**Background**
A chemical laboratory runs reactor stations in several rooms. Staff now carry the reagent bottles between them. The laboratory wants a wheeled robot with a six-axis collaborative arm and a gripper to fetch, carry and set down these bottles. It operates its robots itself, and its own technicians repair them on site.

**Goals**
- Carry at least 12 upright bottles: 250 ml, 62 mm in diameter, 177 mm high with the cap, cap 27 mm in diameter.
- Carry 5 kg besides the gripper at the arm's full reach.
- Set a bottle upright on a 900 mm high bench, at least 400 mm out from the robot's side.
- Drive at 1 m/s, turn round in an aisle 1.1 m wide and cross the foot of a 5% ramp.
- Run for 5 hours on one charge at 300 W on average.
- Hold the arm and its load when power fails. One person can still push the robot away when it is flat.
- Notice people on every side and stop before touching them. A stop button is within reach from both long sides.
- Let a technician change the battery or a drive wheel without taking off the arm or what carries it, and repair a failed arm joint within a shift.

**Constraints**
- 150 robots a year.
- At most 650 mm wide over everything fixed to the body, with the arm folded, because of the doors.
- At most 200 kg, because of the raised floors.
- The existing charging docks supply 48 V DC at up to 20 A. They touch two contacts at one end of the robot, 80 mm apart and 100 mm above the floor.
- The tool interface follows ISO 9409-1-50-4-M6, so that existing tools fit.
- Reagents are spilt and surfaces are wiped down daily. The arm's joints reach IP54.

## Design

**From the bench to the links**

The bench sets the arm's length. With the bottle upright, its base hangs 155 + 214 = 369 mm below the wrist centre, so the wrist works 1,269 mm above the floor. The deck is at 682 mm and the shoulder axis 220 mm above it, at 902 mm. Links of 380 and 420 mm then reach √(800² − 367²) = 711 mm sideways, and the grip lies 45 mm further out. Less the half width of 262 mm and a 30 mm radio box on the left side, 464 mm remain.

The worst load case is the arm stretched out level with 5 kg in the gripper. The load alone gives 5 × 9.81 × 1.02 = 50 N m at the shoulder. With the arm's own weight I estimate 112 N m there, 54 at the elbow and 13.2 at the wrist pitch.

**Turning on the spot**

Two driven wheels on one line across the middle turn the robot about its own centre. The farthest corner sweeps a circle of about 915 mm. With the driven wheels 300 mm off centre, the far corners would sweep almost 1.5 m and block the aisle.

At the foot of a 5% ramp, casters 600 mm apart leave the middle 300 × 0.05 / 2 = 7.5 mm in the air, so rigid wheels would lose their grip. Each wheel unit therefore slides 12 mm up and down on two 16 mm rods. A swinging arm would be simpler, but drive torque would change its wheel load. Two springs and the unit's weight give 340 N per wheel, and 340 − 2 × 3.1 × 7.5 = 293 N at the ramp's foot. The 160 mm wheels at 150 rpm give 1.26 m/s.

**An arm on a base without feet**

Stabilising feet would cost time at every station, so I check whether the base holds without them. Of 159 × 9.81 = 1,560 N, the casters carry about 880 N. Swivelled inward, they touch the floor 185 mm from the centre line, so they resist 880 × 0.185 = 163 N m against the arm's 112. J2's peak of 200 N m would lift casters, so the arm controller limits the moment on the floor to 150. That is only 8% below 163, which rests on an estimated mass, so the limit must be worked out again once the robot is weighed.

Turning is tighter. Two braked wheels hold 2 × 340 × 0.6 × 0.225 = 92 N m about the upright. The arm controller therefore limits J1 to 80 N m. It also limits the tool to 1 m/s, to keep a sudden brake stop mild. J1's brake slips at 0.8 × 101 = 81 N m.

**Six drives in three sizes**

Strain-wave gears of 100:1 turn the joints. A planetary gear with 5 arcminutes of play would let the tool wander 1.5 mm at full stretch. With the flexspline held, the ratio is 101, so 3,000 rpm gives about 180°/s.

- J1 and J2: 550 W is 1.75 N m, and × 101 × 0.78 makes 138 N m. The gear allows 140 on average. I rate them at 130, against 112 needed.
- J3 and J4: 250 W gives 63 N m and the gear allows 64. Rated 62, against 54.
- J5 and J6: the gear's 14 N m is the limit, against 13.2.

The crossed roller bearing in each gear carries the link. At J1, the permitted 150 N m is a couple of 1.7 kN across its 88 mm race, and the gear supplier must confirm that rating. The brakes hold 151 N m at J2, 101 at J3 and 30 at J5, all above the load.

Each drive is a closed unit with motor, brake, encoders and gear, clocked by dowels and exchanged whole. Housings, shields and flanges are turned from 6061. The rotor shafts are ground 42CrMo4 with hardened seal lands.

**Castings for the arm**

Two drives share one L-shaped housing with their tails inside. Milling such a hollow from solid wastes most of the block, and 150 a year is few for a die. Housings and links are sand-cast in A356 over cores, with bearing faces and pilots machined.

The links stand beside the joints, so covers on the links open the way to the output screws and to a plug in each link's harness. The upper arm has 5 mm walls. Taken as a hollow ellipse of 84 × 62 mm, it sees 200 N m / 18,300 mm³ = 11 MPa at J2's peak torque, or 33 at the edge of a hole. Cast A356-T6 bears about 60 in fatigue, so stiffness and pouring set the wall, not strength. Caps and covers are printed in PA12 and painted. Foam gaskets seal the caps.

**Power through the shafts, camera lead outside**

Supply and bus run through the hollow shafts, with bores of 18, 15 and 10 mm, from module to module. The camera's lead runs separately, in an outer 17 mm conduit. Under the deck a 3.2 kg sheave rides in the conduit's loop. It pays out 2 × 220 = 440 mm and pulls back with 3.2 × 9.81 / 2 = 16 N. The price is that J1 and J4 turn only about half a turn each way in daily use.

**Seeing all round from a slot**

One scanner at the front is blind behind. Two bought scanners at opposite corners look out through a 45 mm slot between base and cabinet, 270° each. The riser in that slot stands inside both scanner axes. Stopping from 1.26 m/s within the 0.65 m field takes at least 1.26² / (2 × 0.65) = 1.2 m/s², or 194 N, before any reaction time. The wheels grip with 2 × 340 × 0.6 = 408 N. Four edge sensors look down beside the robot. Stop buttons sit sunk in two opposite cabinet corners.

**Frame, skin and deck**

Load-bearing skins would have to stay on during repairs, so a welded S235 frame carries the load and DC01 sheet of 1.5 and 2 mm only covers it. Plates and sheets are laser-cut, which needs no tools at this volume. Posts and rails are sawn, and the skin's corners are rolled to 38 mm.

The deck is 15 mm aluminium plate. Four M8 bolts on a 138 mm circle hold the arm, with at most 150 / 0.138 = 1,090 N in one of them, when the arm stretches out directly away from it. An M8 of class 8.8 is tightened to about 16 kN. The tray has 15 pockets of 64 mm. It and its posts are polypropylene, which isn't clear, as some solvents craze acrylic.

**Assembly and repair**

The chassis is welded first, then the rod seats are reamed in line. Wheels, drives and battery follow, then hood, skirts and cabinet frame. The shell is lowered over the frame. The electrical plate goes in through the side opening, then deck and arm follow.

The 17 kg battery slides out of the front once the hatch and a bar are off and its four leads are unplugged. With hatch and scanner cover removed, a skirt slides off its four screws and bares a wheel.

**Check against the brief**

The changes called for below aren't in the model yet and hold up its release.

- Bottles: met, 15 against 12. The nearest pocket folds the elbow to 146° of its 150°.
- Payload of 5 kg: missed so far in the gripper. The estimated moments allow it, with only 6% in hand at J5. The pads' grip on such a load is to be tested. At 60 N a jaw, they need a friction of 49 / 120 = 0.41 just to hold it, so fingers that reach under heavy loads have to be worked out. Their extra weight comes off J5's 6%, so its moment is to be measured with them.
- Bench: met, 464 mm against 400.
- Speed and ramp: met, with 1.26 m/s against 1 and 7.5 of 12 mm travel. At the ramp's foot the wheels grip with 2 × 293 × 0.6 = 352 N, and the climb takes 1,560 × 0.05 = 78.
- Aisle: missed so far. The 915 mm fit, but the corners pass about 90 mm from the walls, and the scanners' shortest driving field of 0.2 m stops the turn. A narrower one for slow turns must be worked out and tested.
- Running time: met with a new battery, 48 × 35 / 300 = 5.6 h. Once the battery has lost more than a tenth of its capacity, the 5 hours are missed. It must be replaced by then, as the wheel motors close behind it leave no room for a larger pack.
- Holding without power: met at the joints by the brake torques, 151, 101 and 30 N m against 112, 54 and 13.2. The gripper has a brake of its own, but its hold on 5 kg is to be tested.
- Pushing by hand: a key and a reserve battery lift the wheel brakes. The force is to be tested.
- People: missed so far across the bench. The scanners cover all sides, 200 mm above the floor, and both long sides have a button. Stopping distances are to be tested. The arm reaches out beyond the base and relies on its speed and torque limits there. It can touch someone, so while it works the scanners' field must outreach it by all that the arm and a walking person cover until it stands, plus the person's reach. Cover across the bench has to be worked out. A type 3 scanner with a 43 mm head is still to be confirmed, and a wider one needs a larger hole in its cover.
- Repair: battery and wheels come off as asked. The joint repair time is to be tested.
- Width: met, 567 of 650 mm over radio and sensors.
- Mass: 159 of 200 kg by estimate, to be weighed.
- Tool flange: met, with four M6 threads on a 50 mm circle, a 31.5 mm pilot and a 6 mm pin hole.
- Dock: met. The contacts fit, 80 mm apart and 100 mm above the floor, but 48 V can't fill a battery whose 15 cells need 15 × 3.6 = 54 V. A step-up charger therefore gives it 15 A, and at 95% efficiency takes 54 × 15 / (0.95 × 48) = 17.8 of the dock's 20 A. It stands on the electrical plate in the cabinet, as switches, relay and fuse box fill the space behind the contacts.
- IP54: to be tested, once the three round covers on the links have gaskets, which they still lack.
- Spills and wiping: not shown. The deck is bare aluminium, which acids and alkalis attack, so it needs a coating. That and the paint are to be tried with the laboratory's reagents and cleaners.

Weak spots remain. Without feet the arm works slowly, and a hard brake stop at full reach must be tried for tilt. The tool's speed must drop until no caster lifts.

design.py (build123d, millimetres) builds the pieces and their assembly, and ends with product, the parts list, where each made piece names the folder of its shop programs. Its other words: bodies: what moves as one, the first standing still; joins: how the copies of a body hold; joints: a tree, each at 0 in the pose drawn; stops: copies that meet at the end of a range; couples: gears, screws, belts and cables; rolls: how it runs on the floor; springs: their two ends; cables: drawn only; order: each copy with the way it comes from, and how far; show: about six seconds of the product at work; along: threaded on before the wire is fixed; yearly: how many are made in a year; spec: the ratings, loads, sizes and flows of such a product; drives: what moves each axis; tools: tool points with their payload; unit: two parts of one bought reducer or screw. Part 1 of 6:

FILE: design.py
"""Laboratory mobile manipulator: wheeled base, control cabinet, deck with bottle tray, six-axis cobot arm and gripper."""

import math
from bisect import bisect
from dataclasses import dataclass
from functools import cache
from itertools import accumulate

from build123d import *


def polar(r, angle):
    return r * math.cos(math.radians(angle)), r * math.sin(math.radians(angle))


def circle_of(d, count, start=None):
    """Points of a bolt circle, which straddle the x axis unless a start angle is given."""
    return [polar(d / 2, (180 / count if start is None else start) + 360 * k / count) for k in range(count)]


def corners(x, y):
    return [(-x, -y), (x, -y), (x, y), (-x, y)]


def twinned(points):
    """These points, and the same after half a turn."""
    return [(side * x, side * y) for side in (1, -1) for x, y in points]


# ---------------------------------------------------------------- sizes of the arm
@dataclass(frozen=True)
class Actuator:
    """One size of hollow joint drive. z runs toward the output, from the seat on the module housing."""

    size: int
    gear_d: float  # strain-wave gear: outside, length, fixed bolt circle, its screws
    gear_l: float
    gear_bc: float
    gear_m: float
    gear_n: int
    ring_w: float  # crossed roller bearing with the flexspline's brim
    race_d: float
    flex_d: float
    spline_d: float  # circular spline and output bolt circle
    spline_w: float
    spline_bc: float
    link_n: int
    seat_t: float  # flange of the motor housing
    flange_d: float  # output flange, and the link's web on it
    flange_t: float
    web_t: float
    case_d: float  # motor
    stator_d: float
    stator_l: float
    rotor_d: float
    shaft_d: float
    bearing_d: float
    bearing_w: float
    seal_d: float
    nose_seal: tuple  # between the shaft's nose and the output flange: bore, outside, width
    tube_d: float  # output tube and its cable bore
    bore_d: float
    tail_bearing: tuple  # on the tube's tail: bore, outside, width
    brake_l: float  # the brake's length under its screws' heads, and their thread
    brake_m: float
    lead_r: float  # where the leads leave winding and encoder, the motor's lead and its slot
    lead_d: float
    slot_w: float
    tail_m: float
    gear_screw: float  # screw lengths
    link_screw: float
    tail_screw: float
    brake_screw: float

    ring_top = property(lambda a: a.seat_t + a.ring_w)
    gear_top = property(lambda a: a.seat_t + a.gear_l)
    spline_z = property(lambda a: a.gear_top - a.spline_w)
    flange_top = property(lambda a: a.gear_top + a.flange_t)
    web_top = property(lambda a: a.flange_top + a.web_t)
    hub_top = property(lambda a: a.flange_top + 5)
    link_points = property(lambda a: circle_of(a.spline_bc, a.link_n))
    case_end = property(lambda a: -a.stator_l - 5)
    rear_bearing_z = property(lambda a: a.case_end + 2 - a.bearing_w)
    shield_end = property(lambda a: a.rear_bearing_z - 2.5)
    brake_end = property(lambda a: a.shield_end - a.brake_l)
    brake_back = property(lambda a: a.brake_end - BRAKE_BACK)
    brake_bc = property(lambda a: a.stator_d - 2 * a.brake_m - 1)
    brake_points = property(lambda a: circle_of(a.brake_bc, BRAKE_SCREWS))
    carrier_seat = property(lambda a: a.shield_end + CARRIER_PILOT)
    tail_end = property(lambda a: a.brake_end - CARRIER_L)
    flats = property(lambda a: a.shaft_d - 3.6)  # across the shaft's two flats, which drive the brake disc
    tail_bc = property(lambda a: (a.case_d + a.stator_d) / 2)
    bearing = property(lambda a: (a.shaft_d, a.bearing_d, a.bearing_w))
    ring_seat = property(lambda a: a.brake_end - 2.8)  # the tube's shoulder, which sets the output ring's reading gap


# Catalogue sizes of gears, motors and bearings
A25 = Actuator(size=25, gear_d=110, gear_l=34, gear_bc=102, gear_m=4, gear_n=12, ring_w=22, race_d=88, flex_d=63.5, spline_d=85, spline_w=10, spline_bc=77, link_n=16,
               seat_t=5, flange_d=93, flange_t=6, web_t=8, case_d=92, stator_d=76, stator_l=39, rotor_d=46, shaft_d=30, bearing_d=42, bearing_w=7, seal_d=37,
               nose_seal=(26, 34, 4), tube_d=22, bore_d=18, tail_bearing=(20, 27, 4), brake_l=14, brake_m=3, lead_r=32, lead_d=6, slot_w=7, tail_m=3, gear_screw=35, link_screw=30, tail_screw=40, brake_screw=20)
A20 = Actuator(size=20, gear_d=90, gear_l=29, gear_bc=84, gear_m=3, gear_n=12, ring_w=20.5, race_d=72, flex_d=50.8, spline_d=70, spline_w=7.5, spline_bc=62, link_n=16,
               seat_t=4, flange_d=77, flange_t=5, web_t=6, case_d=75, stator_d=63, stator_l=23, rotor_d=42, shaft_d=25, bearing_d=37, bearing_w=7, seal_d=32,
               nose_seal=(22, 28, 4), tube_d=18, bore_d=15, tail_bearing=(17, 23, 4), brake_l=9, brake_m=3, lead_r=25.5, lead_d=4.5, slot_w=6, tail_m=3, gear_screw=30, link_screw=25, tail_screw=35, brake_screw=14)
A14 = Actuator(size=14, gear_d=70, gear_l=23.5, gear_bc=64, gear_m=3, gear_n=8, ring_w=16.5, race_d=54, flex_d=35.6, spline_d=50, spline_w=6, spline_bc=44, link_n=8,
               seat_t=3, flange_d=57, flange_t=4, web_t=5, case_d=57, stator_d=45, stator_l=16, rotor_d=29, shaft_d=20, bearing_d=27, bearing_w=4, seal_d=25,
               nose_seal=(17, 23, 3), tube_d=13, bore_d=10, tail_bearing=(12, 18, 4), brake_l=8.5, brake_m=2, lead_r=18, lead_d=3, slot_w=5, tail_m=2.5, gear_screw=25, link_screw=20, tail_screw=30, brake_screw=12)
CARRIER_L, CARRIER_FLOOR, CARRIER_PILOT, BRAKE_ROOM = 12.5, 5.5, 1.5, 0.5  # the encoder carrier reaches over the brake to a step on the end shield
TAIL_SCREWS, BRAKE_SCREWS = 4, 3
# Each brake is a whole ring of the stator's diameter. The motor's lead passes outside it, from a notch in the motor housing through slots in end shield and carrier
BRAKE_BACK, BRAKE_DISC_T, LEAD_NOTCH, SLEEVE_L = 2.5, 1.2, 4, 9
HARNESS = {"J1": ((2.5, 0, 7), (-4.5, 0, 3.5)), "J2": ((0, 0, 5.5),), "J3": ((0, 0, 5.5),), "J4": ((0, 0, 4.2),), "J5": ((0, 0, 4.2),), "J6": ((0, 0, 2.5),)}  # x, y and diameter in each bore
# Two small screws at the gear and two at the output flange close each actuator as a unit; a dowel clocks it to its housing, another to its link
DOWEL_D, DOWEL_PLAY, DOWEL_ANGLE, SEAT_DOWEL_L, LINK_DOWEL_L, RETAINER_Z, FLANGE_GRIP = 3, 0.02, 90, 6, 12, 16.5, 1.4
DOWEL_PRESS = 0.02  # the output flange is reamed so much under size, as it alone holds the link's dowel
INLINE_PLUG = (30, 7, 17)
FRONT_BEARING_Z, SEAL_W, ENCODER_SLOT, WASHER_T, BRIM_T, DISC_FLOAT = -1, 4, 5, 0.8, 2.6, 0.5
SLIP, BOND, PRESS, JOURNAL = 0.04, 0.06, 0.04, 0.01  # on the diameter: play of a pilot, bond line, interference of a hub and of a bearing (k5)
SEAT_PLAY, BEARING_BOND, LAND_EASE = 0.1, 0.02, 0.06  # on the diameter: an actuator in its housing, the fixed bearing in its retaining compound, a seal's land that a bearing passes
LEAD_IN = 0.5


@dataclass(frozen=True)
class Module:
    """An L-shaped housing for two actuators. The axes cross at its origin; the pitch output faces +y, the roll output -z."""

    drive: Actuator
    pitch_d: float
    pitch_seat: float
    roll_d: float
    roll_seat: float
    wall: float
    blend: float
    cut_y: float  # the slanted face under the cap
    slant: float
    rim: float
    opening_d: float
    cap_y: float
    cap_d: float
    cap_face_d: float
    crown: float
    cap_bc: float
    cap_m: float
    cap_screws: tuple  # lengths: below, beside and above the axis
    spot_d: float
    ring_w: float
    board_d: float
    board_gap: float

    pitch = property(lambda m: Pos(0, m.pitch_seat, 0) * Rot(-90, 0, 0))
    roll = property(lambda m: Pos(0, 0, -m.roll_seat) * Rot(180, 0, 0))
    spreader_y = property(lambda m: m.pitch_seat + m.drive.tail_end - m.board_gap - BOARD_T - PAD_GAP)  # the heat spreader's seats in the rim
    ear_r = property(lambda m: m.pitch_d / 2 - GASKET_W - EAR_SEAT / 2)
    ear_points = property(lambda m: [polar(m.ear_r + 2, angle) for angle in EAR_ANGLES])


SHOULDER = Module(A25, pitch_d=124, pitch_seat=70, roll_d=120, roll_seat=140, wall=6, blend=8, cut_y=-27, slant=30, rim=14, opening_d=98,
                  cap_y=-79, cap_d=104, cap_face_d=82, crown=8, cap_bc=108, cap_m=3, cap_screws=(14, 30, 45), spot_d=8, ring_w=12, board_d=70, board_gap=29)
ELBOW = Module(A20, pitch_d=100, pitch_seat=58, roll_d=96, roll_seat=98, wall=5, blend=8, cut_y=-25, slant=28, rim=14, opening_d=72,
               cap_y=-65, cap_d=84, cap_face_d=64, crown=6, cap_bc=84, cap_m=3, cap_screws=(14, 30, 45), spot_d=8, ring_w=11, board_d=70, board_gap=28.5)
WRIST = Module(A14, pitch_d=73, pitch_seat=42, roll_d=72, roll_seat=82, wall=4, blend=5, cut_y=-19, slant=28, rim=12, opening_d=53,
               cap_y=-48, cap_d=62, cap_face_d=48, crown=4, cap_bc=62.5, cap_m=2.5, cap_screws=(12, 20, 30), spot_d=6, ring_w=6, board_d=50, board_gap=19)
WRIST_BAND = 12  # so far the wrist's barrel is milled true with its bore and threads, which leaves each thread 2.5 mm of wall
MODULES, COOLED = (SHOULDER, ELBOW, WRIST), (SHOULDER, ELBOW)
SEAT_L, CAP_WALL, CAP_GRIP, RUN_GAP, CORE_R = 14, 2, 5, 0.5, 2.5
GASKET_T, GASKET_W, GASKET_SQUEEZE, CAP_WASHER_T = 3, 5, 1, 0.5  # closed-cell foam, squeezed by a third; the cap's pillars set the gap
BOARD_T, BOARD_BC, BOARD_STEP, LOGIC_BOARD_D, STACK_AT = 1.6, 40, 6, 50, ((0, -11.5), (0, 18))
# Shoulder and elbow: the bridges' heat goes through gap pads into a plate that is screwed to the casting, 30 K for 13 W. The wrist's bridges lose 0.4 W
POWER_BC, SPREADER_T, SPREADER_WINDOW, EAR_ANGLES, EAR_SEAT, PAD_GAP = 60, 5, (27, 31), (39, 141), 12, 3
GAP_PAD, FET_ROW, FET_OUT = (6, 14), (3.3, 11.3, 0.9), 4.3  # a pad, the three transistors under it, and their distance from the motor's socket
# Sockets on the two power boards
SOCKETS = {70: {"pitch harness": (0, 0), "roll harness": (0, 9), "pitch motor": (25.5, -4.5), "roll motor": (3, 26), "pitch encoder": (-28, -3), "roll encoder": (-17, 21)},
           50: {"pitch harness": (0, 0), "roll harness": (0, 10), "pitch motor": (16.5, -2), "roll motor": (1, 17.3), "pitch encoder": (-18, -2), "roll encoder": (-11.5, 16)}}

SHOULDER_H, UPPER_L, FORE_L, FLANGE_L = 220, 380, 420, 155
J1, J2, J3, J5, J6 = -23, 16, 72, 92, 23
ARM_Y = 150
FOOT_D, FOOT_RIM_H, FOOT_BC, FOOT_LUG, FOOT_FLARE_TOP, FOOT_FLARE_R = 156, 24, 138, 16, 62, 52
PLATE_T, ARM_PLATE_H, ARM_PLATE_ANGLE, BASE_PLATE_AT, BASE_PLATE_SIZE = 0.5, 50, 58, (180, 147), (72, 56)  # rating plates
GLAND_Z, GLAND_ANGLES, GLAND_THREADS, GLAND_FLAT, FOOT_PLUG = 13.5, (67.5, 112.5), (20, 16), 75, (15, 40)  # supply and bus

# Rows of the links: x along the link, y0 to y1 along the joint axes, half width, fullness of the section
UPPER_ROWS = [(0, 89, 149, 57, 2.6), (60, 88, 150, 52, 2.6), (130, 85, 149, 47, 2.5), (190, 82, 146, 44, 2.4), (260, 78, 140, 42, 2.4), (320, 75, 133, 43, 2.5), (380, 74, 131, 45, 2.6)]
UPPER_WALL, LINK_BLEND = 5, 3
FORE_ROOT, FORE_SECTIONS = 119, 32
FORE_ROWS = [(FORE_ROOT, -48, 48, 48, 2), (140, -48, 49, 48, 2), (156, -46, 53, 47, 2), (165, -37, 58, 46, 2), (175, -19, 64, 46, 2.1), (186, 8, 71, 45, 2.2), (197, 30, 78, 43, 2.3),
             (212, 41, 84, 41, 2.4), (240, 45, 90, 37, 2.4), (280, 47, 92, 32, 2.4), (330, 50, 92, 28, 2.4), (370, 52, 91, 27, 2.4), (FORE_L, 53, 90, 30, 2.4)]
FORE_ROOM = [(150, -5, 36, 22, 2), (170, 8, 52, 27, 2), (190, 28, 67, 29, 2.1), (205, 43, 75, 31, 2.3), (220, 48, 81, 33, 2.4), (240, 50, 85, 32, 2.4), (280, 51, 88, 28, 2.4), (330, 54, 88, 24, 2.4),
             (370, 56, 87, 23, 2.4), (FORE_L - 10, 58, 87, 20, 2.4)]
FORE_OPENING, FORE_COVER_POST = 76, 25
FORE_COVER_D = FORE_OPENING - 2 * (GASKET_T - GASKET_SQUEEZE)
FORE_SEAL_W, FORE_SEAL_SUNK = 4, 0.5  # foam tape round the cover's rim, and how far it lies under the skin
# Barrels of the links: diameter, y of the back, rounding there, opening for the screws
BARRELS = {SHOULDER: (124, 152, 9, 88), ELBOW: (100, 134, 7, 71), WRIST: (78, 93, 5, 53)}
COVER_LAP, COVER_T = 7.5, 5
CONDUIT_D, CONDUIT_BORE, CUFF_L, TIE_X = 17, 13, 16, 20
CLAMP_X, CLAMP_Z, CLAMP_PAD_Y, CLAMP_PITCH, CLAMP_H, CLAMP_LUG = 183, -14, 82, 27, 11, 12  # conduit clamp on the upper arm
EYE_R, STRAP_X, STRAP_W, STRAP_AT = 62, 330, 12, (39, -12)
STRAP_TAIL_AT, STRAP_TAIL_L, STRAP_TAIL_ANGLE = (62, 27), 36, 30
GUIDE_FLARE = 1  # the mouths of clamp and eye are rounded
CONDUIT_END, CONDUIT_END_WAY, CUFF_DEPTH = (FORE_L - 40, 56, -47), (2, 1, -2), 11  # the conduit ends on the forearm, behind the wrist, so J5 does not bend it
SADDLE_Y, SADDLE_T, SADDLE_ANGLES = (52, 78), 3, (235, 290)
# From there the camera's lead is a retractile cord: 1250 mm lie in its coil, of which J5 and J6 together draw out 570 at the ends of their ranges
COIL_AT, COIL_D, COIL_PITCH, COIL_TURNS, CAMERA_LEAD_D = (2, 54, -69), 20, 3.1, 20, 3

# ---------------------------------------------------------------- sizes of the tool; z up from the flange's face
ISO_PILOT, ISO_BC, ISO_D = 31.5, 50, 63  # ISO 9409-1-50-4-M6
TOOL_HUB_D, TOOL_NOSE, BUTTON_Z, BUTTON_ANGLES, BUTTON_D, BUTTON_L = 73, 17, 30, (210, 240), 8, 6
PORT_ANGLE, PORT_Z, PORT_FLAT, PORT_L, PORT_COLLAR, PORT_ELBOW = 90, 27, 35, 19, 4, (14, 20)  # the tool's socket
CLIP_SCREW_Z, CLIP_AT, CLIP_W, CLIP_T = 6, (34, 13), 7, 1  # y and z of the camera's lead in its clip under the socket
ADAPTER_T, ADAPTER_PILOT, PLUG_L = 7, 3, 32
GRIPPER_X, GRIPPER_L, GRIPPER_W, GRIPPER_H = 9, 76, 52, 22
GRIPPER_Z = -ADAPTER_T - GRIPPER_H
GRIPPER_SCREWS = [(GRIPPER_X + x, 3 + y) for x, y in corners(33, 5)]
JAW_GAP, JAW_W, JAW_Z, JAW_Y, JAW_TRAVEL = 2, 14, -45, (-30, -16), 18
PINION_D, PINION_Z, RACK_Y, RACK_H = 8, -18, (-14, -8), 4
GRIP_Y, GRIP_Z, FINGER_T, FINGER_SCREW_Z, PAD_W, PAD_H, PAD_PITCH = -45, -66, 6, (-34.5, -41), 20, 12, 20
JAW_SCREW_Z, CAMERA_SCREW_PITCH = -15, (16, 32)
CAMERA_SIZE, CAMERA_AT, BRACKET_T, BRACKET_SCREW_Y, BRACKET_SCREW_Z = (26, 20, 42), (-14, -5), 4, 18, (-22, -13)
BRACKET_X = GRIPPER_X - GRIPPER_L / 2
BOTTLE_D, BOTTLE_H, BOTTLE_CAP_D, BOTTLE_CAP_H, BOTTLE_Z = 62, 131, 27, 46, -214

# ---------------------------------------------------------------- sizes of base and cabinet
WIDTH, LENGTH, CORNER_R, SKIN, WRAP_LAP = 524, 780, 38, 1.5, 2
SIDE, END = WIDTH / 2, LENGTH / 2
SKIRT_Z, BASE_TOP, CABINET_Z, DECK_Z, DECK_TOP = 28, 192, 237, 667, 682
HOOD_T = 2
HOOD_Z = BASE_TOP - HOOD_T
BAND_Z, BAND_H, BAND_T = 275, 10, 2
HATCH_W, HATCH_TOP, HATCH_SCREW_X, HATCH_SCREW_Z, SEAM = 238, 178, 112, (40, 166), 1
LIGHT_L, LIGHT_Z, LIGHT_H, LIGHT_CELLS, MASK_T, DIFFUSER_T = 680, 104, 42, 14, 0.8, 3
SCANNER_AT, SCANNER_D, SCANNER_TOP = (-211, -344), 43, 222
SCANNER_W, SCANNER_H, SCANNER_R, SCANNER_ROOM = 80, 95, 18, 3  # the body of a type 3 scanner, rounded toward its field
SCANNER_Z = SCANNER_TOP - SCANNER_H
SCANNER_COVER_X, SCANNER_COVER_Y, SCANNER_COVER_Z = -134, -300, 140
SENSOR_Y, SENSOR_L, SENSOR_SCREW_X, SENSOR_SCREW_Y = (-245, 160), 46, 9, (-11, 11)
SENSOR_TOP = 3  # with their sunk screws the edge sensors stay under the scanners' windows, whose beams run 200 above the floor
RISER_X, RISER_Y, RISER_FLAT_X, RISER_FLAT_Y, RISER_T, RISER_R = 208, 341, 160, 290, 2, 20  # inside both scanners' axes, so that each sees its full 270 degrees
SLIT_AT, SLIT_SIZE, SLIT_PITCH, SLITS = (-240, 55), (5, 26), 30, 5  # vents in the skirts
START_AT, LAMP_AT = (0, 208), (-105, 212)  # y and z on the riser's left side
STOP_Z, STOP_WELL_D, STOP_WELL_DEPTH, STOP_FLOOR, STOP_FLOOR_T, PANEL_HOLE, DEVICE_L = 597, 52, 31, 8, 4, 22.3, 34
PANEL_Y, PANEL_Z0, PANEL_Z1 = 332, 290, 654  # lift-off panel in the left side
PULL_AT, PULL_SIZE, PULL_DEPTH, PULL_LIP = (-204, 597), (88, 33), 20, 8
SOUNDER_AT, SOUND_PITCH, SOUND_HOLE, SOUND_RINGS, SOUNDER_D, SOUNDER_L = (111, 365), 5, 2, 3, 44, 16
RADIO_AT, RADIO_SIZE = (-296, 505), (82, 76, 30)
RADIO_RUN, WRAP_L = ((140, 697), (72, 570), (-20, 537), (-90, 515)), 24  # y and z where its two leads hang side by side
DISC_D, DISC_H, DRAIN_D, DRAIN_ANGLE = 294, 15, 6, -98
TRAY_AT, TRAY_W, TRAY_L, TRAY_TOP, TRAY_T, TRAY_PITCH, TRAY_COUNT, MAT_T = (22, -160), 440, 300, 727, 8, (80, 88), (5, 3), 3
TRAY_R, POCKET_D, POCKET_LEAD = 14, BOTTLE_D + 2, 2
TRAY_POSTS = corners(TRAY_W / 2 - TRAY_R, TRAY_L / 2 - TRAY_R)
ANTENNA_AT, ANTENNA_H = (128, 320), 115
ARM_GROMMET, RADIO_GROMMET, GROMMET_D, DECK_EDGE_R = (233, 235), (-162, 270), 36, 6
LINER_BORE, LINER_D, LINER_BELL = 18.5, 21, (22, 7)  # diameter and height of its bell mouth
ARM_WAYS, RADIO_WAYS = ((0, -6, LINER_D), (-5, 10.5, 10), (7, 10.5, 6)), ((4, -5, 5), (-4, 4, 6))  # x, y and diameter of what passes each grommet
# The conduit, in a smooth braided sleeve, slides through the deck. Under it a steel sheave of 3.2 kg rides in its loop, which pays out 440 mm and takes them back with 16 N
# At a friction of 0.2, the liner and all 330 degrees of bends leave 4.5 N of that at the forearm. With all slack back, the sheave sits on its lower stop.
LOOP_AT, LOOP_R, LOOP_Z, ANCHOR_Z, ANCHOR_T, ANCHOR_PITCH = (ARM_GROMMET[0] + ARM_WAYS[0][0], ARM_GROMMET[1] + ARM_WAYS[0][1]), 70, 330, 612, 5, 40
ANCHOR_Y, SHEAVE_Y = LOOP_AT[1] - 2 * LOOP_R, LOOP_AT[1] - LOOP_R
SHEAVE_D, SHEAVE_W, SHEAVE_GROOVE, SHEAVE_TRAVEL = 158, 28, (14, 22), (0, 220)  # the groove's width at root and rim
BOBBIN_D, BOBBIN_NECK, BOBBIN_PLAY, SLIDE_W, SLIDE_T = 36, 12, 0.5, 40, 3  # its bobbin runs in a slotted bar of the frame
EDGE_SCREW_X, EDGE_SCREW_Y, DECK_HOLE, DECK_WELL = (97, 205), 364, 7, (13, 6.5)

# The chassis
FLOOR_Z, FLOOR_T, TOP_T, WALL_X, WALL_T = 30, 6, 8, 120, 4
FLOOR_TOP, TOP_Z = FLOOR_Z + FLOOR_T, HOOD_Z - TOP_T
CHASSIS_X, CHASSIS_Y = 259, END - SKIN - WALL_T
TRACK, WHEEL_D, WHEEL_W, AXLE_D, HUB_L = 450, 160, 40, 14, 28
AXLE_Z = WHEEL_D / 2
# Each drive wheel rides straight up and down on two rods, so that driving and braking leave its load as it is. The foot of a 5% ramp takes 7.5 of the travel.
MOUNT_X, MOUNT_T, WHEEL_TRAVEL, GEAR_BC, GEAR_PILOT = 183, 12, 12, 70, 50
GEARMOTOR_W, GEARMOTOR_L = 60, 172
ROD_D, ROD_Y, GUIDE_SIZE, GUIDE_AXIS, GUIDE_PITCH = 16, 58, (50, 85, 38.5), 19, (36, 60)  # SC16LUU ball bushing blocks
# The rods' seats in top and floor are reamed in line after welding. A rod drops in from above, is screwed down on its shoulder, and floats in the top, so the weldment's height is free.
# The carrier's screws are tightened last, while it is run up and down, so that their play takes up the rods' pitch.
ROD_L, ROD_SPIGOT, ROD_PLAY, THICK_WASHER = HOOD_Z - 2 - FLOOR_TOP, (12, 5), 0.02, (6.4, 17, 3)
GUIDE_Z = FLOOR_TOP + WHEEL_TRAVEL + GUIDE_SIZE[1] / 2
SPRING_Y, SPRING_Z, SPRING_D, SPRING_WIRE, SPRING_COILS, SPRING_FREE, SEAT_T, SEAT_STEM, TANG_W = 108, 88, 30, 2.8, 10, 134, 4, 23, 19
SPRING_L = TOP_Z - SEAT_T - SPRING_Z
CASTER_AT, CASTER_H, CASTER_D, CASTER_TRAIL, CASTER_PITCH = (203, 300), 88, 63, 18, 50
CASTER_ROOM = CASTER_D / 2 + CASTER_TRAIL + 4.5
BRIDGE_L, BRIDGE_W, BRIDGE_T, BRIDGE_R = 132, 80, 5, 6
TOP_X, BAY, BAY_CABLE_X = 245, (210, 744), 135
COVER_SCREWS = [(-160, -376), (-150, -352)]
SHELF_T, SHELF_R, SHELF_SCREW_Z, SCANNER_PITCH = 4, 6, 105, 56
CONTACT_X, CONTACT_Z, CONTACT_SCREW_X, CONTACT_SIZE, INSULATOR_SIZE = 40, 100, (-15, 15), (50, 30, 4), (150, 50, 10)
PALM_T, BARREL_Y, BARREL_L = 2, 8, 12  # angled cable lug
MAIN_SWITCH_AT, MAIN_SWITCH_L = (75, 150), 40
CHARGE_SOCKET_AT, RELEASE_KEY_AT, RESET_AT = (25, MAIN_SWITCH_AT[1]), (-25, MAIN_SWITCH_AT[1]), (150, STOP_Z)  # on the rear hatch and the cabinet's back
SKIRT_FLANGE, SKIRT_SCREWS, EAR_Y, EAR_L = (12, 20), [(-240, 190), (-240, -190), (-140, -377), (140, -377)], 278, 40
NECK_D, NECK_L, SKIRT_DRAW, SKIRT_DROP = 8, 2.5, 45, 23  # the skirts hang on the necks of DIN 923 screws
KEEPER_D, KEEPER_STEM, KEEPER_H = 24, 12, 10
GUIDE_RAIL_SIZE, GUIDE_RAIL_LEAD, GUIDE_RAIL_PITCH = (15, 280, 30), (2.5, 15), 200
BAR_T, BAR_EAR, BAR_SCREW_X, BAR_SCREW_Z, BAR_PAD, BAR_SQUEEZE = 6, 14, 111, 58, (190, 22, 6), 2
HANDLE_W, HANDLE_Z, HANDLE_OUT, HANDLE_WELL = 100, 85, 20, 14
# All the battery's terminals face the front hatch. Both fuses are screwed straight onto them, so no lead is unfused; the leads rise clear of the pack and lie in a duct on the hood.
FUSE_X, FUSE_Z, FUSE_SIZE, FUSE_WELL, POLE_X, POLE_W, POLE_TOP, POLE_OUT = 86, 66, (24, 48, 20), 10, 62, 18, 104, 13
DUCT_X, DUCT_SIZE, DUCT_WALL, DUCT_SCREW_Y = 132, (25, 400, 30), 1.5, (-150, 0, 150)
# The cabinet's frame
CABINET_FLOOR_T, TUBE, TUBE_WALL, LONG_RAIL_W, POST_AT, RIM_T = 4, 30, 3, 15, (200, 285), 2
CABINET_FLOOR, RAIL_FACE = CABINET_Z + CABINET_FLOOR_T, POST_AT[0] + LONG_RAIL_W / 2
SHELL_GAP = 3  # a side, between the floor and the welded shell; foam fills it
FRAME_TOP = DECK_Z - RIM_T
CROSS_RAIL_Y = (-POST_AT[1], ARM_Y - 85, ARM_Y + 85)
RISER_BOLTS = [(x, y) for x in (-160, 160) for y in (-285, 32, 285)]
DECK_SCREW_Y = (-240, -80, 100, 200)
PLATE_SIZE, PLATE_Z, RAIL_Y, RAIL_L = (290, 530, 8), 249, -200, 270  # the plate passes between the posts and out at the side panel
SPACER_TUBE = (10, 20)
FAN_Z, FAN_W, FAN_T, FAN_PITCH, GUARD_T = 560, 92, 25, 82.5, 2
PLATE_SCREWS = corners(PLATE_SIZE[0] / 2 - 10, PLATE_SIZE[1] / 2 - 10)
MAGNET_D, MAGNETS = 16, [(y, z) for y in (12 - PANEL_Y, PANEL_Y - 12) for z in (340, 610)]
JAMB_LAP, HOOK_Y, HOOK_T, HOOK_PLAY, HOOK_DROP, PANEL_TILT = 25, 240, 3, 3.5, 10, 7


@dataclass(frozen=True)
class Unit:
    """A bought electrical unit that stands on lugs or on the rail, with sockets on top"""

    name: str
    sold_as: str
    at: tuple
    size: tuple
    grams: int
    sockets: int
    finish: str = "dark grey paint"
    rows: int = 1

    screws = property(lambda u: [(x, end * (u.size[1] + LUG_L) / 2) for x in ((-u.size[0] / 3, u.size[0] / 3) if u.size[0] > 120 else (0,)) for end in (-1, 1)])

    def socket(self, k):
        row, place = divmod(k, count := self.sockets // self.rows)
        return self.at[0] + ROW_STEP * (row - (self.rows - 1) / 2), self.at[1] + SOCKET_STEP * (place - (count - 1) / 2), self.at[2] + self.size[2] + SOCKET_H


SOCKET_STEP, ROW_STEP, SOCKET_H, LUG_T, LUG_L = 12, 20, 4, 3, 14
PLATE_TOP = PLATE_Z + PLATE_SIZE[2]
RAIL_TOP = PLATE_TOP + 7.5  # EN 60715 top-hat rail, 35 x 7.5
BATTERY = Unit("Battery", "LiFePO4 battery pack 48 V 35 Ah with BMS protection, thermistor, front handle and front terminals", (0, -215, FLOOR_TOP), (204, 300, 130), 17000, 0, "blue paint")
LEFT_DRIVE = Unit("Wheel drive", "servo drive 48 V 15 A, 30 A peak, 24 V logic, with two-channel safe torque off, encoder loop-through, brake output and release input", (-84, 110, FLOOR_TOP), (36, 100, 66), 450, 6)
RIGHT_DRIVE = Unit(LEFT_DRIVE.name, LEFT_DRIVE.sold_as, (84, 110, FLOOR_TOP), LEFT_DRIVE.size, LEFT_DRIVE.grams, LEFT_DRIVE.sockets)
NAVIGATOR = Unit("Navigation controller", "navigation controller 24 V 20 W, its outputs limited to 1 A each", (0, 170, FLOOR_TOP), (100, 208, 50), 900, 17, "aluminium")
RESERVE = Unit("Release battery", "LiFePO4 buffer module 24 V 0.6 Ah with charger, BMS protection, thermistor and 2 A fuse", (-75, 290, FLOOR_TOP), (44, 60, 50), 230, 4, "blue paint")
CONTACTOR = Unit("Main contactor", "safety contactor 48 V 80 A with mirror contact, coil 24 V", (78, 214, FLOOR_TOP), (50, 48, 56), 450, 4, "black plastic")
PRECHARGE = Unit("Precharge relay", "precharge relay 60 V DC with a 22 ohm PTC resistor, coil 24 V", (-80, 210, FLOOR_TOP), (40, 40, 36), 110, 2, "black plastic")
DISTRIBUTOR = Unit("Fuse box", "fuse box 58 V DC with minus bar, ways of 10, 20, 20 and 40 A", (78, 319, FLOOR_TOP), (50, 98, 34), 200, 10, "black plastic", rows=2)
CHARGE_RELAY = Unit("Charge relay", "relay 60 V DC 30 A with twin load terminals, coil 24 V", (0, 334, FLOOR_TOP), (44, 50, 36), 120, 6, "black plastic", rows=2)
ARM_CONTROLLER = Unit("Arm controller", "robot arm controller 48 V DC 30 A, 60 A peak, with safe speed and torque limits and a separate 24 V logic supply", (0, 140, PLATE_TOP), (240, 200, 130), 6000, 7)
COMPUTER = Unit("Vision computer", "fanless computer 24 V 45 W", (-50, -55, PLATE_TOP), (171, 110, 60), 1500, 5, "aluminium")
SHUNT = Unit("Brake chopper", "brake chopper with resistor 48 V 100 W", (100, -55, PLATE_TOP), (50, 110, 40), 400, 1, "aluminium")
CHARGER = Unit("Charger", "step-up battery charger 48 V to 54 V DC, 15 A, 95% efficient, blocking reverse current", (55, -55, PLATE_TOP), (35, 110, 110), 900, 3, "aluminium")
SAFETY = Unit("Safety controller", "two-channel safety controller 24 V 5 W with monitored reset, two safe encoder inputs and rail clip", (-85, RAIL_Y, RAIL_TOP), (67.5, 100, 110), 450, 16, "yellow plastic", rows=2)
NETWORK = Unit("Network switch", "Ethernet switch 24 V 4 W with rail clip", (0, RAIL_Y, RAIL_TOP), (30, 100, 90), 300, 5)
CONVERTER = Unit("Converter", "DC converter 48 V to 24 V 240 W with rail clip", (80, RAIL_Y, RAIL_TOP), (50, 110, 110), 750, 2, "aluminium")
BRANCHES = Unit("Branch fuses", "fuse terminals 24 V DC with rail clip, eight ways of 0.5 to 4 A", (35, RAIL_Y, RAIL_TOP), (36, 110, 70), 200, 9, "grey plastic")
BASE_UNITS = LEFT_DRIVE, RIGHT_DRIVE, NAVIGATOR, RESERVE, CONTACTOR, PRECHARGE, DISTRIBUTOR, CHARGE_RELAY
PLATE_UNITS, RAIL_UNITS = (ARM_CONTROLLER, COMPUTER, SHUNT, CHARGER), (SAFETY, NETWORK, BRANCHES, CONVERTER)

# ---------------------------------------------------------------- standard screws
PITCH = {2: 0.4, 2.5: 0.45, 3: 0.5, 4: 0.7, 5: 0.8, 6: 1, 8: 1.25, 10: 1, 16: 1.5, 20: 1.5}  # fine from 10 up, for sockets
CLEAR = {2: 2.4, 2.5: 2.9, 3: 3.4, 4: 4.5, 5: 5.5, 6: 6.6, 8: 9}
HEAD = {2: 3.8, 2.5: 4.5, 3: 5.5, 4: 7, 5: 8.5, 6: 10, 8: 13}
KEY = {2: 1.5, 2.5: 2, 3: 2.5, 4: 3, 5: 4, 6: 5, 8: 6}
BUTTON_HEAD = {3: 5.7, 4: 7.6, 5: 9.5, 6: 10.5, 8: 14}
SINK = 2.24  # a countersunk head, in diameters
UP, DOWN = (0, 0, 1), (0, 0, -1)
ON_BASE = (Align.CENTER, Align.CENTER, Align.MIN)


# ---------------------------------------------------------------- features
@dataclass(frozen=True)
class Drilling:
    """A hole from a face: plain, tapped (d is the thread), reamed, counterbored (diameter, depth) or countersunk (diameter)."""

    at: tuple
    along: tuple
    d: float
    depth: float
    tap: bool = False
    ream: bool = False
    blind: bool = False
    counterbore: tuple = ()
    sink: float = 0

    core_d = property(lambda h: h.d - PITCH[h.d])
    core_depth = property(lambda h: h.depth + 2 * PITCH[h.d])


def drill(holes):
    """Cuts these holes in the part that is being built."""
    tools = []
    for h in holes:
        line = [(0, -0.01), (h.d / 2, -0.01)]
        if h.counterbore:
            line = [(0, -0.01), (h.counterbore[0] / 2, -0.01), (h.counterbore[0] / 2, h.counterbore[1]), (h.d / 2, h.counterbore[1])]
        if h.sink:
            line = [(0, -0.01), (h.sink / 2 + 0.01, -0.01), (h.d / 2, (h.sink - h.d) / 2)]
        depth = h.depth if h.blind else h.depth + 0.01
        line += [(h.d / 2, depth), (h.core_d / 2, depth), (h.core_d / 2, h.core_depth), (0, h.core_depth)] if h.tap and h.blind else [(h.d / 2, depth), (0, depth)]
        tools.append(Plane(h.at, z_dir=h.along) * turned(line))
    add(tools, mode=Mode.SUBTRACT)


def chamfered(points):
    """A profile of (r, z) or (r, z, chamfer), with the chamfers worked in."""
    out = []
    for before, here, after in zip(points[-1:] + points[:-1], points, points[1:] + points[:1]):
        if len(here) == 2:
            out.append(here)
        else:
            out += [tuple(u + (v - u) * here[2] / math.dist(here[:2], other[:2]) for u, v in zip(here[:2], other[:2])) for other in (before, after)]
    return out


def half_section(points):
    """The sketch of a turned piece, from (r, z) or (r, z, chamfer)."""
    with BuildSketch(Plane.XZ, mode=Mode.PRIVATE) as sketch:
        with BuildLine():
            Polyline(*chamfered(points), close=True)
        make_face()
    return sketch.sketch


def turned(points):
    return Solid.revolve(half_section(points).face(), 360, Axis.Z)


def sleeve(bore, d, z0, z1, *chamfer):
    return [(bore / 2, z0, *chamfer), (d / 2, z0, *chamfer), (d / 2, z1, *chamfer), (bore / 2, z1, *chamfer)]


def brick(x0, x1, y0, y1, z0, z1, mode=Mode.ADD):
    with Locations(((x0 + x1) / 2, (y0 + y1) / 2, (z0 + z1) / 2)):
        Box(abs(x1 - x0), abs(y1 - y0), abs(z1 - z0), mode=mode)


def peg(at, along, d, length, mode=Mode.ADD):
    with Locations(Plane(at, z_dir=along)):
        Cylinder(d / 2, length, align=ON_BASE, mode=mode)


def mouths(part, r):
    return part.edges().filter_by(GeomType.CIRCLE).filter_by(lambda edge: math.isclose(edge.radius, r))


def strip(path, radius, thickness):
    """The section of a bent sheet: its outer face runs through the path, turning left at that radius."""
    with BuildSketch(mode=Mode.PRIVATE) as sketch:
        with BuildLine():
            ways = [(Vector(b) - Vector(a)).normalized().rotate(Axis.Z, 90) for a, b in zip(path, path[1:])]
            inner = [Vector(p) + (u + v) * (thickness / (1 + u.dot(v))) for p, u, v in zip(path, ways[:1] + ways, ways + ways[-1:])]
            FilletPolyline(*path, radius=radius)
            FilletPolyline(*inner, radius=radius - thickness)
            Line(path[0], inner[0])
            Line(path[-1], inner[-1])
        make_face()
    return sketch.sketch


def oval(x, y0, y1, half, n, draft=1.5):
    """A link's outline across x. n: 2 an ellipse, 3 full; full sections lean in from the parting by the draft."""
    y, across, edges = (y0 + y1) / 2, (y1 - y0) / 2, []
    lean = math.tan(math.radians(draft)) * half * min((n - 2) / 0.4, 1)
    turns = [k * math.pi / 400 for k in range(401)]
    rise = [math.sin(t) ** (2 / n) if 0 < k < 400 else 0 for k, t in enumerate(turns)]
    for high in (half, -half):
        fine = [Vector(x, y + (across - lean * r) * math.copysign(abs(math.cos(t)) ** (2 / n), math.cos(t)), high * r) for t, r in zip(turns, rise)]
        run = [0, *accumulate((b - a).length for a, b in zip(fine, fine[1:]))]
        spots = [(bisect(run, s := run[-1] * k / 12) - 1, s) for k in range(1, 12)]
        points = [fine[0], *(fine[i] + (fine[i + 1] - fine[i]) * ((s - run[i]) / (run[i + 1] - run[i])) for i, s in spots), fine[-1]]
        ways = [Vector(0, -lean, way * high).normalized() * (run[-1] / 12) for way in (1, -1)]
        edges.append(Edge.make_spline(points, ways, parameters=list(range(13)), scale=False))
    return Wire(edges)


def even(rows, count):
    """Rows at even steps, on curves that pass through the given ones and never overshoot them."""
    steps = [math.hypot(b[0] - a[0], max(abs(v - u) for u, v in zip(a[1:4], b[1:4]))) for a, b in zip(rows, rows[1:])]
    rates = [[(v - u) / h for u, v in zip(a, b)] for a, b, h in zip(rows, rows[1:], steps)]
    slopes = [rates[0], *([2 * p * q / (p + q) if p * q > 0 else 0 for p, q in zip(a, b)] for a, b in zip(rates, rates[1:])), rates[-1]]
    out = []
    for i in range(count):
        s, k = i * sum(steps) / (count - 1), 0
        while k < len(steps) - 1 and s > steps[k]:
            s, k = s - steps[k], k + 1
        t, h = s / steps[k], steps[k]
        out.append([(1 + 2 * t) * (1 - t) ** 2 * a + t * (1 - t) ** 2 * h * p + t * t * (3 - 2 * t) * b + t * t * (t - 1) * h * q for a, b, p, q in zip(rows[k], rows[k + 1], slopes[k], slopes[k + 1])])
    return out


def beam(rows, wall=0, sections=24):
    """A smooth solid through the rows; with a wall, the room inside it."""
    return Solid.make_loft([oval(x, y0 + wall, y1 - wall, half - wall, n) for x, y0, y1, half, n in even(rows, sections)])


# ---------------------------------------------------------------- module housings, caps and rings
def cap_plane(m, inward=0):
    """The slanted face between housing and cap; its normal points at the cap."""
    cos, sin = polar(1, m.slant)
    return Plane((0, m.cut_y + inward, 0), x_dir=(0, sin, cos), z_dir=(0, -cos, sin))


def cap_screw_spots(m):
    """x, y and z of each spot face under the cap, and the length of its screw."""
    r, (short, middle, long) = m.cap_bc / 2, m.cap_screws
    return [(x, round(m.cut_y + math.tan(math.radians(m.slant)) * (z + m.spot_d / 2) + 0.5, 1), z, length) for x, z, length in ((0, -r, short), (-r, 0, middle), (r, 0, middle), (0, r, long))]


@cache
def module_skin(m, stock=0):
    """Two blended barrels, cut off at the slanted face."""
    with BuildPart(mode=Mode.PRIVATE) as skin:
        with Locations(Plane((0, m.pitch_seat + stock, 0), x_dir=UP, z_dir=(0, -1, 0))):
            Cylinder(m.pitch_d / 2, 2 * m.pitch_d, align=ON_BASE)
        with Locations(Plane((0, 0, 0), x_dir=(0, -1, 0), z_dir=DOWN)):
            Cylinder(m.roll_d / 2, m.roll_seat + stock, align=ON_BASE)
        fillet(skin.edges().filter_by(GeomType.BSPLINE), m.blend)
        split(bisect_by=cap_plane(m, -stock), keep=Keep.BOTTOM)
    return skin.part


@cache
def module_room(m):
    """The cored hollow"""
    a, pitch_r, roll_r = m.drive, m.pitch_d / 2 - m.wall, m.roll_d / 2 - m.wall
    relief = a.case_d / 2 + 1
    with BuildPart(mode=Mode.PRIVATE) as room:
        for seat, r, length in ((m.pitch, pitch_r, m.pitch_d * 1.5), (m.roll, roll_r, m.roll_seat)):
            with BuildPart() as hollow:
                add(seat * turned([(0, -SEAT_L), (relief, -SEAT_L), (r, -SEAT_L - r + relief), (r, -length), (0, -length)]))
                split(bisect_by=cap_plane(m, m.rim), keep=Keep.BOTTOM)
                fillet(hollow.edges().filter_by(GeomType.ELLIPSE), CORE_R)
        peg((0, 0, SEAT_L - m.roll_seat), UP, 2 * relief - 0.2, 1.2 - a.tail_end - SEAT_L)
        peg((0, m.pitch_seat - SEAT_L - 1, 0), (0, -1, 0), m.opening_d, m.pitch_d)
    return room.part


def dowel_hole(seat, bc, z, depth, play=DOWEL_PLAY, blind=False):
    """A reamed hole on one of an actuator's bolt circles; a negative depth runs toward the tail"""
    at, along = seat * Pos(*polar(bc / 2, DOWEL_ANGLE), z), seat.z_axis.direction * math.copysign(1, depth)
    return Drilling(tuple(at.position), tuple(along), DOWEL_D + play, abs(depth), ream=True, blind=blind)


def housing_holes(m):
    a = m.drive
    depth, bolts = 2 * a.gear_m + 1, circle_of(a.gear_bc, a.gear_n)
    return ([Drilling((x, m.pitch_seat, z), (0, -1, 0), a.gear_m, depth, tap=True, blind=True) for x, z in bolts]
            + [Drilling((x, y, -m.roll_seat), UP, a.gear_m, depth, tap=True, blind=True) for x, y in bolts]
            + [Drilling(spot[:3], (0, 1, 0), m.cap_m, CAP_GRIP + m.cap_m, tap=True, blind=True) for spot in cap_screw_spots(m)]
            + [dowel_hole(seat, a.gear_bc, 0, -SEAT_DOWEL_L / 2 - 1, blind=True) for seat in (m.pitch, m.roll)]
            + [Drilling((x, m.spreader_y, -z), (0, 1, 0), 3, 8, tap=True, blind=True) for x, z in m.ear_points if m in COOLED])


@cache
def make_housing(m):
    r = m.drive.case_d / 2
    with BuildPart() as housing:
        add(module_skin(m))
        add(module_room(m), mode=Mode.SUBTRACT)
        for seat in (m.pitch, m.roll):  # H7 seats of the motor housings
            add(seat * turned([(0, 1), (r + LEAD_IN + 1, 1), (r, -LEAD_IN), (r, -SEAT_L - 1), (0, -SEAT_L - 1)]), mode=Mode.SUBTRACT)
        peg((0, m.pitch_seat - SEAT_L - 1, 0), (0, -1, 0), 2 * r, 3 - m.drive.tail_end - SEAT_L, Mode.SUBTRACT)  # the rim is relieved for the actuator's tail
        if m in COOLED:  # seats of the heat spreader's ears
            with BuildSketch(Plane.XZ.offset(-m.spreader_y)):
                for angle in EAR_ANGLES:
                    SlotCenterPoint(polar(m.ear_r - 5, -angle), polar(m.ear_r, -angle), EAR_SEAT)
            extrude(amount=m.rim, mode=Mode.SUBTRACT)
        drill(housing_holes(m) + [Drilling(spot[:3], (0, -1, 0), m.spot_d, 10) for spot in cap_screw_spots(m)])
    return housing.part


def cap_body(m, wall=0):
    """A cone from the slanted rim to a crowned, flat face; with a wall, the room inside."""
    across = lambda y: Plane((0, y, 0), x_dir=UP, z_dir=(0, -1, 0))
    with BuildPart(mode=Mode.PRIVATE) as cone:
        with BuildSketch(cap_plane(m).offset(GASKET_T - GASKET_SQUEEZE - 0.01 * wall)):
            Ellipse((m.pitch_d / 2 - wall * 1.4) / math.cos(math.radians(m.slant)), m.pitch_d / 2 - wall * 1.4)
        for d, y in ((m.cap_d, m.crown), ((2 * m.cap_d + m.cap_face_d) / 3, m.crown * 0.4), (m.cap_face_d, 0)):
            with BuildSketch(across(m.cap_y + y + wall)):
                Circle(d / 2 - wall * (1 if y else 0.3))
        loft(ruled=True)
    return cone.part


@cache
def make_cap(m):
    well = HEAD[m.cap_m] + 0.8
    with BuildPart(mode=Mode.PRIVATE) as room:
        add(cap_body(m, CAP_WALL))
        for x, y, z, length in cap_screw_spots(m):
            peg((x, y + CAP_GRIP - length + 3, z), (0, -1, 0), well + 3, m.pitch_d, Mode.SUBTRACT)
    with BuildPart() as cap:
        add(cap_body(m))
        add(room.part, mode=Mode.SUBTRACT)
        peg((0, m.cap_y + 0.5, 0), (0, -1, 0), m.cap_face_d - 4, 1, Mode.SUBTRACT)
        for x, y, z, length in cap_screw_spots(m):
            peg((x, y, z), (0, -1, 0), m.spot_d - 0.6, length - CAP_GRIP - 1)
        drill([Drilling((x, m.cap_y, z), (0, 1, 0), CLEAR[m.cap_m], y - m.cap_y, counterbore=(well, y + CAP_GRIP + CAP_WASHER_T - length - m.cap_y)) for x, y, z, length in cap_screw_spots(m)])
    return cap.part


@cache
def make_gasket(m):
    stretch, inner = 1 / math.cos(math.radians(m.slant)), m.pitch_d / 2 - GASKET_W
    with BuildPart() as gasket:
        with BuildSketch():
            Ellipse(m.pitch_d / 2 * stretch, m.pitch_d / 2)
            Ellipse(inner * stretch, inner, mode=Mode.SUBTRACT)
            with Locations(*[(z * stretch, x) for x, _, z, _ in cap_screw_spots(m)]):
                Ellipse(m.spot_d / 2 * stretch, m.spot_d / 2, mode=Mode.SUBTRACT)
        extrude(amount=GASKET_T)
    return gasket.part


def make_cap_washer(m):
    return make_ring(m.cap_m + 0.1, HEAD[m.cap_m], -CAP_WASHER_T, 0, 0.1)  # it seals the screw's hole


@cache
def make_joint_ring(m, eye=False):
    """The dark ring round a gear; the forearm's has an eye for the conduit."""
    with BuildPart() as ring:
        revolve(half_section(sleeve(m.drive.gear_d + 0.5, max(m.pitch_d - 1, m.drive.gear_d + 5), 0, m.ring_w, 0.6)), Axis.Z)
        if eye:
            with BuildSketch():
                with Locations((-EYE_R, 0)):
                    Circle(CONDUIT_D / 2 + 5)
                with Locations((-m.pitch_d / 2 - 2, 0)):
                    Rectangle(10, 14)
                with Locations((-EYE_R, 0)):
                    Circle(CONDUIT_D / 2 + 2, mode=Mode.SUBTRACT)
            extrude(amount=m.ring_w)
            fillet(mouths(ring, CONDUIT_D / 2 + 2), GUIDE_FLARE)
    return ring.part


ARM_PLATE_R = SHOULDER.roll_d / 2 + 0.05 + PLATE_T
ARM_PLATE_PATH = [tuple(Vector(ARM_PLATE_R, 3 * side).rotate(Axis.Z, side * ARM_PLATE_ANGLE / 2))[:2] if side else (ARM_PLATE_R / math.cos(math.radians(ARM_PLATE_ANGLE / 2)), 0) for side in (-1, 0, 1)]


@cache
def make_arm_plate():
    """The rating plate on the shoulder."""
    with BuildPart() as plate:
        extrude(strip(ARM_PLATE_PATH, ARM_PLATE_R, PLATE_T), ARM_PLATE_H, dir=UP)
    return plate.part


# ---------------------------------------------------------------- foot and links
def output_socket(a, z0):
    """The hollow of a link that takes an actuator's output, from the link's face at z0: skirt, H7 pilot, cable hole."""
    r = (a.gear_d + 1) / 2
    return [(r, z0), (r, a.gear_top), (a.flange_d / 2, a.gear_top, LEAD_IN), (a.flange_d / 2, a.flange_top), (a.spline_bc / 2 - 8, a.flange_top)]

def link_holes(a, seat):
    """Holes in a link's web for the output screws"""
    return [Drilling(tuple((seat * Pos(x, y, a.flange_top)).position), tuple(seat.z_axis.direction), CLEAR[a.gear_m], a.web_t) for x, y in a.link_points]


def link_dowel(a, seat, blind=False):
    return dowel_hole(seat, a.spline_bc, a.flange_top, a.web_t, blind=blind)


FOOT_SEAT = Pos(0, 0, SHOULDER_H) * SHOULDER.roll


def foot_profile():
    a, level = A25, SHOULDER_H - SHOULDER.roll_seat
    top, r = level - SHOULDER.ring_w - RUN_GAP, SHOULDER.roll_d / 2
    socket = [(p[0], level - p[1], *p[2:]) for p in output_socket(a, level - top)]
    return [(r, top, LEAD_IN), *socket, (socket[-1][0], level - a.web_top, LEAD_IN), (r, level - a.web_top, 3), (r, 0, LEAD_IN), (FOOT_D / 2, 0, LEAD_IN), (FOOT_D / 2, FOOT_RIM_H)]


def foot_flare():
    return RadiusArc((FOOT_D / 2, FOOT_RIM_H), (SHOULDER.roll_d / 2, FOOT_FLARE_TOP), FOOT_FLARE_R)


def foot_socket(angle, thread):
    """M20 x 1.5 for the supply's socket, M16 x 1.5 for the bus's M12 socket to IEC 61076-2-109"""
    return Drilling((*polar(FOOT_D / 2, angle), GLAND_Z), (*polar(-1, angle), 0), thread, 20, tap=True, counterbore=(thread + 4, FOOT_D / 2 - GLAND_FLAT))


def foot_holes():
    top = SHOULDER_H - SHOULDER.roll_seat - SHOULDER.ring_w
    return (link_holes(A25, FOOT_SEAT)
            + [Drilling((x, y, top), DOWN, 8, top, tap=True, counterbore=(16, top - FOOT_LUG)) for x, y in circle_of(FOOT_BC, 4)]  # the bolts come up through the deck
            + [Drilling((x, y, 0), UP, 6.02, 10, ream=True, blind=True) for x, y in circle_of(FOOT_BC, 2, 0)]  # dowels
            + [*map(foot_socket, GLAND_ANGLES, GLAND_THREADS)])


@cache
def make_foot():
    line = chamfered([(SHOULDER.roll_d / 2, FOOT_FLARE_TOP), *foot_profile()])
    with BuildPart() as foot:
        with BuildSketch(Plane.XZ):
            with BuildLine():
                Polyline(*line)
                foot_flare()
            make_face()
        revolve(axis=Axis.Z)
        drill([*foot_holes(), link_dowel(A25, FOOT_SEAT)])
    return foot.part


def barrel_seat(m, x):
    return Pos(x, 0, 0) * m.pitch


def barrel(m, x):
    """The round end of a link."""
    d, back, rounding, _ = BARRELS[m]
    with BuildPart(mode=Mode.PRIVATE) as drum:
        peg((0, 0, m.ring_w + RUN_GAP), UP, d, back - m.pitch_seat - m.ring_w - RUN_GAP)
        fillet(drum.edges().sort_by(Axis.Z)[-1], rounding)
    return barrel_seat(m, x) * Rot(0, 0, 0 if x else 180) * drum.part


def link_room(hollow, ends):
    """The cored way through a link, which leaves the webs standing"""
    with BuildPart(mode=Mode.PRIVATE) as room:
        add(hollow)
        for m, x in ends:
            d, back, _, opening = BARRELS[m]
            web = m.pitch_seat + m.drive.web_top
            peg((x, web + 0.5, 0), (0, -1, 0), d + 2, web, Mode.SUBTRACT)
            peg((x, web, 0), (0, 1, 0), opening, back - web + 1)
    return room.part


def socket_cut(a, seat, z0):
    socket = output_socket(a, z0 - 1)
    return seat * turned([(0, z0 - 1), *socket, (socket[-1][0], a.web_top + 1), (0, a.web_top + 1)])


def cover_screw_points(m):
    return circle_of(BARRELS[m][3] + COVER_LAP, 4)


def barrel_holes(m, x):
    return link_holes(m.drive, barrel_seat(m, x)) + [Drilling((x + u, BARRELS[m][1], v), (0, -1, 0), 2.5, 6, tap=True, blind=True) for u, v in cover_screw_points(m)]


UPPER_ENDS = ((SHOULDER, 0), (ELBOW, UPPER_L))
FORE_SEAT = Pos(ELBOW.roll_seat, 0, 0) * Rot(0, 90, 0)
CLAMP_SEAT = Pos(CLAMP_X, CLAMP_PAD_Y, CLAMP_Z) * Rot(90, 0, 0) * Rot(0, 0, J2)
CLAMP_SCREWS = [CLAMP_SEAT * Pos(0, side * CLAMP_PITCH / 2, 0) for side in (-1, 1)]
UPPER_DOWELS = [link_dowel(m.drive, barrel_seat(m, x)) for m, x in UPPER_ENDS]
FORE_DOWELS = [link_dowel(A20, FORE_SEAT), link_dowel(A14, barrel_seat(WRIST, FORE_L))]


@cache
def upper_arm_skin():
    with BuildPart(mode=Mode.PRIVATE) as skin:
        add([beam(UPPER_ROWS), *(barrel(m, x) for m, x in UPPER_ENDS)])
        fillet([e for e in skin.edges().filter_by(GeomType.BSPLINE) if e.bounding_box().size.X < UPPER_L / 3], LINK_BLEND)
    return skin.part


def upper_arm_holes():
    return [hole for end in UPPER_ENDS for hole in barrel_holes(*end)] + [Drilling(tuple(at.position), (0, 1, 0), 3, 14, tap=True) for at in CLAMP_SCREWS]


@cache
def make_upper_arm():
    with BuildPart() as arm:
        add(upper_arm_skin())
        add(link_room(beam(UPPER_ROWS, UPPER_WALL), UPPER_ENDS), mode=Mode.SUBTRACT)
        add([socket_cut(m.drive, barrel_seat(m, x), m.ring_w) for m, x in UPPER_ENDS], mode=Mode.SUBTRACT)
        drill(upper_arm_holes() + UPPER_DOWELS)
    return arm.part


def forearm_beam(wall=0):
    return beam(FORE_ROWS, wall, FORE_SECTIONS)


@cache
def forearm_skin():
    with BuildPart(mode=Mode.PRIVATE) as skin:
        add([forearm_beam(), barrel(WRIST, FORE_L)])
        fillet([e for e in skin.edges().filter_by(GeomType.BSPLINE) if e.bounding_box().min.X > STRAP_X], LINK_BLEND)
    return skin.part


def forearm_holes():
    cover = [Drilling((ELBOW.roll_seat + A20.flange_top, 0, side * A20.spline_bc / 2), (1, 0, 0), 3, A20.web_t, tap=True) for side in (-1, 1)]
    return link_holes(A20, FORE_SEAT) + cover + barrel_holes(WRIST, FORE_L)


@cache
def make_forearm():
    with BuildPart() as arm:
        add(forearm_skin())
        add(link_room(beam(FORE_ROOM), [(WRIST, FORE_L)]), mode=Mode.SUBTRACT)
        peg((ELBOW.roll_seat + A20.web_top, 0, 0), (1, 0, 0), FORE_OPENING, FORE_L / 4, Mode.SUBTRACT)  # the driver's way to the root's screws
        add([socket_cut(A20, FORE_SEAT, FORE_ROOT - ELBOW.roll_seat), socket_cut(A14, barrel_seat(WRIST, FORE_L), WRIST.ring_w)], mode=Mode.SUBTRACT)
        drill(forearm_holes() + FORE_DOWELS)
    return arm.part


@cache
def make_forearm_cover():
    """The drop-shaped lid in the forearm's bend."""
    web, posts = ELBOW.roll_seat + A20.web_top, (-A20.spline_bc / 2, A20.spline_bc / 2)
    with BuildPart(mode=Mode.PRIVATE) as room:
        add(Pos(-3.5, 1.5, 0) * forearm_beam())
        for z in posts:
            peg((web - 1, 0, z), (1, 0, 0), 10, FORE_L / 4, Mode.SUBTRACT)
    with BuildPart() as cover:
        peg((web, 0, 0), (1, 0, 0), FORE_COVER_D, FORE_L / 4)
        add(forearm_beam(), mode=Mode.INTERSECT)
        add(room.part, mode=Mode.SUBTRACT)
        drill([Drilling((web + 60, 0, z), (-1, 0, 0), CLEAR[3], 60, counterbore=(6.3, 60 - FORE_COVER_POST)) for z in posts])
        drill([Drilling((web, y, z), (1, 0, 0), 6.3, 3.5) for y, z in A20.link_points])  # room for the screw heads
    return cover.part


@cache
def make_forearm_seal():
    """Drawn at its free thickness; the forearm's opening squeezes it by a third"""
    with BuildPart() as seal:
        with BuildSketch(Plane.YZ.offset(ELBOW.roll_seat + A20.web_top)):
            Circle(FORE_COVER_D / 2 + GASKET_T)
            Circle(FORE_COVER_D / 2, mode=Mode.SUBTRACT)
        extrude(amount=FORE_L / 4)
        add(Pos(-FORE_SEAL_SUNK, 0, 0) * forearm_beam(), mode=Mode.INTERSECT)
        add(Pos(-FORE_SEAL_SUNK - FORE_SEAL_W, 0, 0) * forearm_beam(), mode=Mode.SUBTRACT)
    return seal.part


@cache
def make_link_cover(m):
    """The round lid on the back of a link"""
    r = BARRELS[m][3] / 2
    with BuildPart() as cover:
        revolve(half_section([(0, COVER_T), (r + COVER_LAP, COVER_T, 3), (r + COVER_LAP, 0), (r - 1.1, 0), (r - 1.1, -2, LEAD_IN), (r - 3, -2), (r - 3, COVER_T - CAP_WALL), (0, COVER_T - CAP_WALL)]), Axis.Z)
        drill([Drilling((x, y, COVER_T), DOWN, CLEAR[2.5], COVER_T, counterbore=(5.2, COVER_T - 2)) for x, y in cover_screw_points(m)])
    return cover.part


@cache
def make_conduit_clamp():
    """The conduit slides through it, as through the eye and the strap, so that the joints share its slack."""
    r = CONDUIT_D / 2 + 0.5
    with BuildPart() as clamp:
        with BuildSketch(Plane.YZ):
            RectangleRounded(CLAMP_PITCH + 8, 2 * CLAMP_LUG, 1.5)
            with Locations((0, CLAMP_H)):
                Circle(r + 1.5)
                Circle(r, mode=Mode.SUBTRACT)
        extrude(amount=8, both=True)
        fillet(mouths(clamp, r), GUIDE_FLARE)
        add(CLAMP_SEAT.inverse() * beam(UPPER_ROWS), mode=Mode.SUBTRACT)
        drill([Drilling((0, side * CLAMP_PITCH / 2, CLAMP_LUG), DOWN, CLEAR[3], 2 * CLAMP_LUG) for side in (-1, 1)])
    return clamp.part


@cache
def make_conduit_strap():
    """A hook-and-loop band round the forearm, with a loop for the conduit and a loose tail."""
    with BuildPart() as strap:
        add(forearm_beam(-2.5))
        brick(STRAP_X - STRAP_W / 2, STRAP_X + STRAP_W / 2, 0, 120, -60, 60, Mode.INTERSECT)
        peg((STRAP_X - STRAP_W / 2, *STRAP_AT), (1, 0, 0), CONDUIT_D + 9, STRAP_W)
        with BuildSketch(Plane.YZ.offset(STRAP_X - STRAP_W / 2)):
            with Locations(STRAP_TAIL_AT):
                Rectangle(STRAP_TAIL_L, 2, rotation=STRAP_TAIL_ANGLE, align=(Align.MAX, Align.CENTER))
        extrude(amount=STRAP_W)
        add(forearm_beam(-0.1), mode=Mode.SUBTRACT)
        peg((STRAP_X - STRAP_W / 2, *STRAP_AT), (1, 0, 0), CONDUIT_D + 5, STRAP_W, Mode.SUBTRACT)
    return strap.part
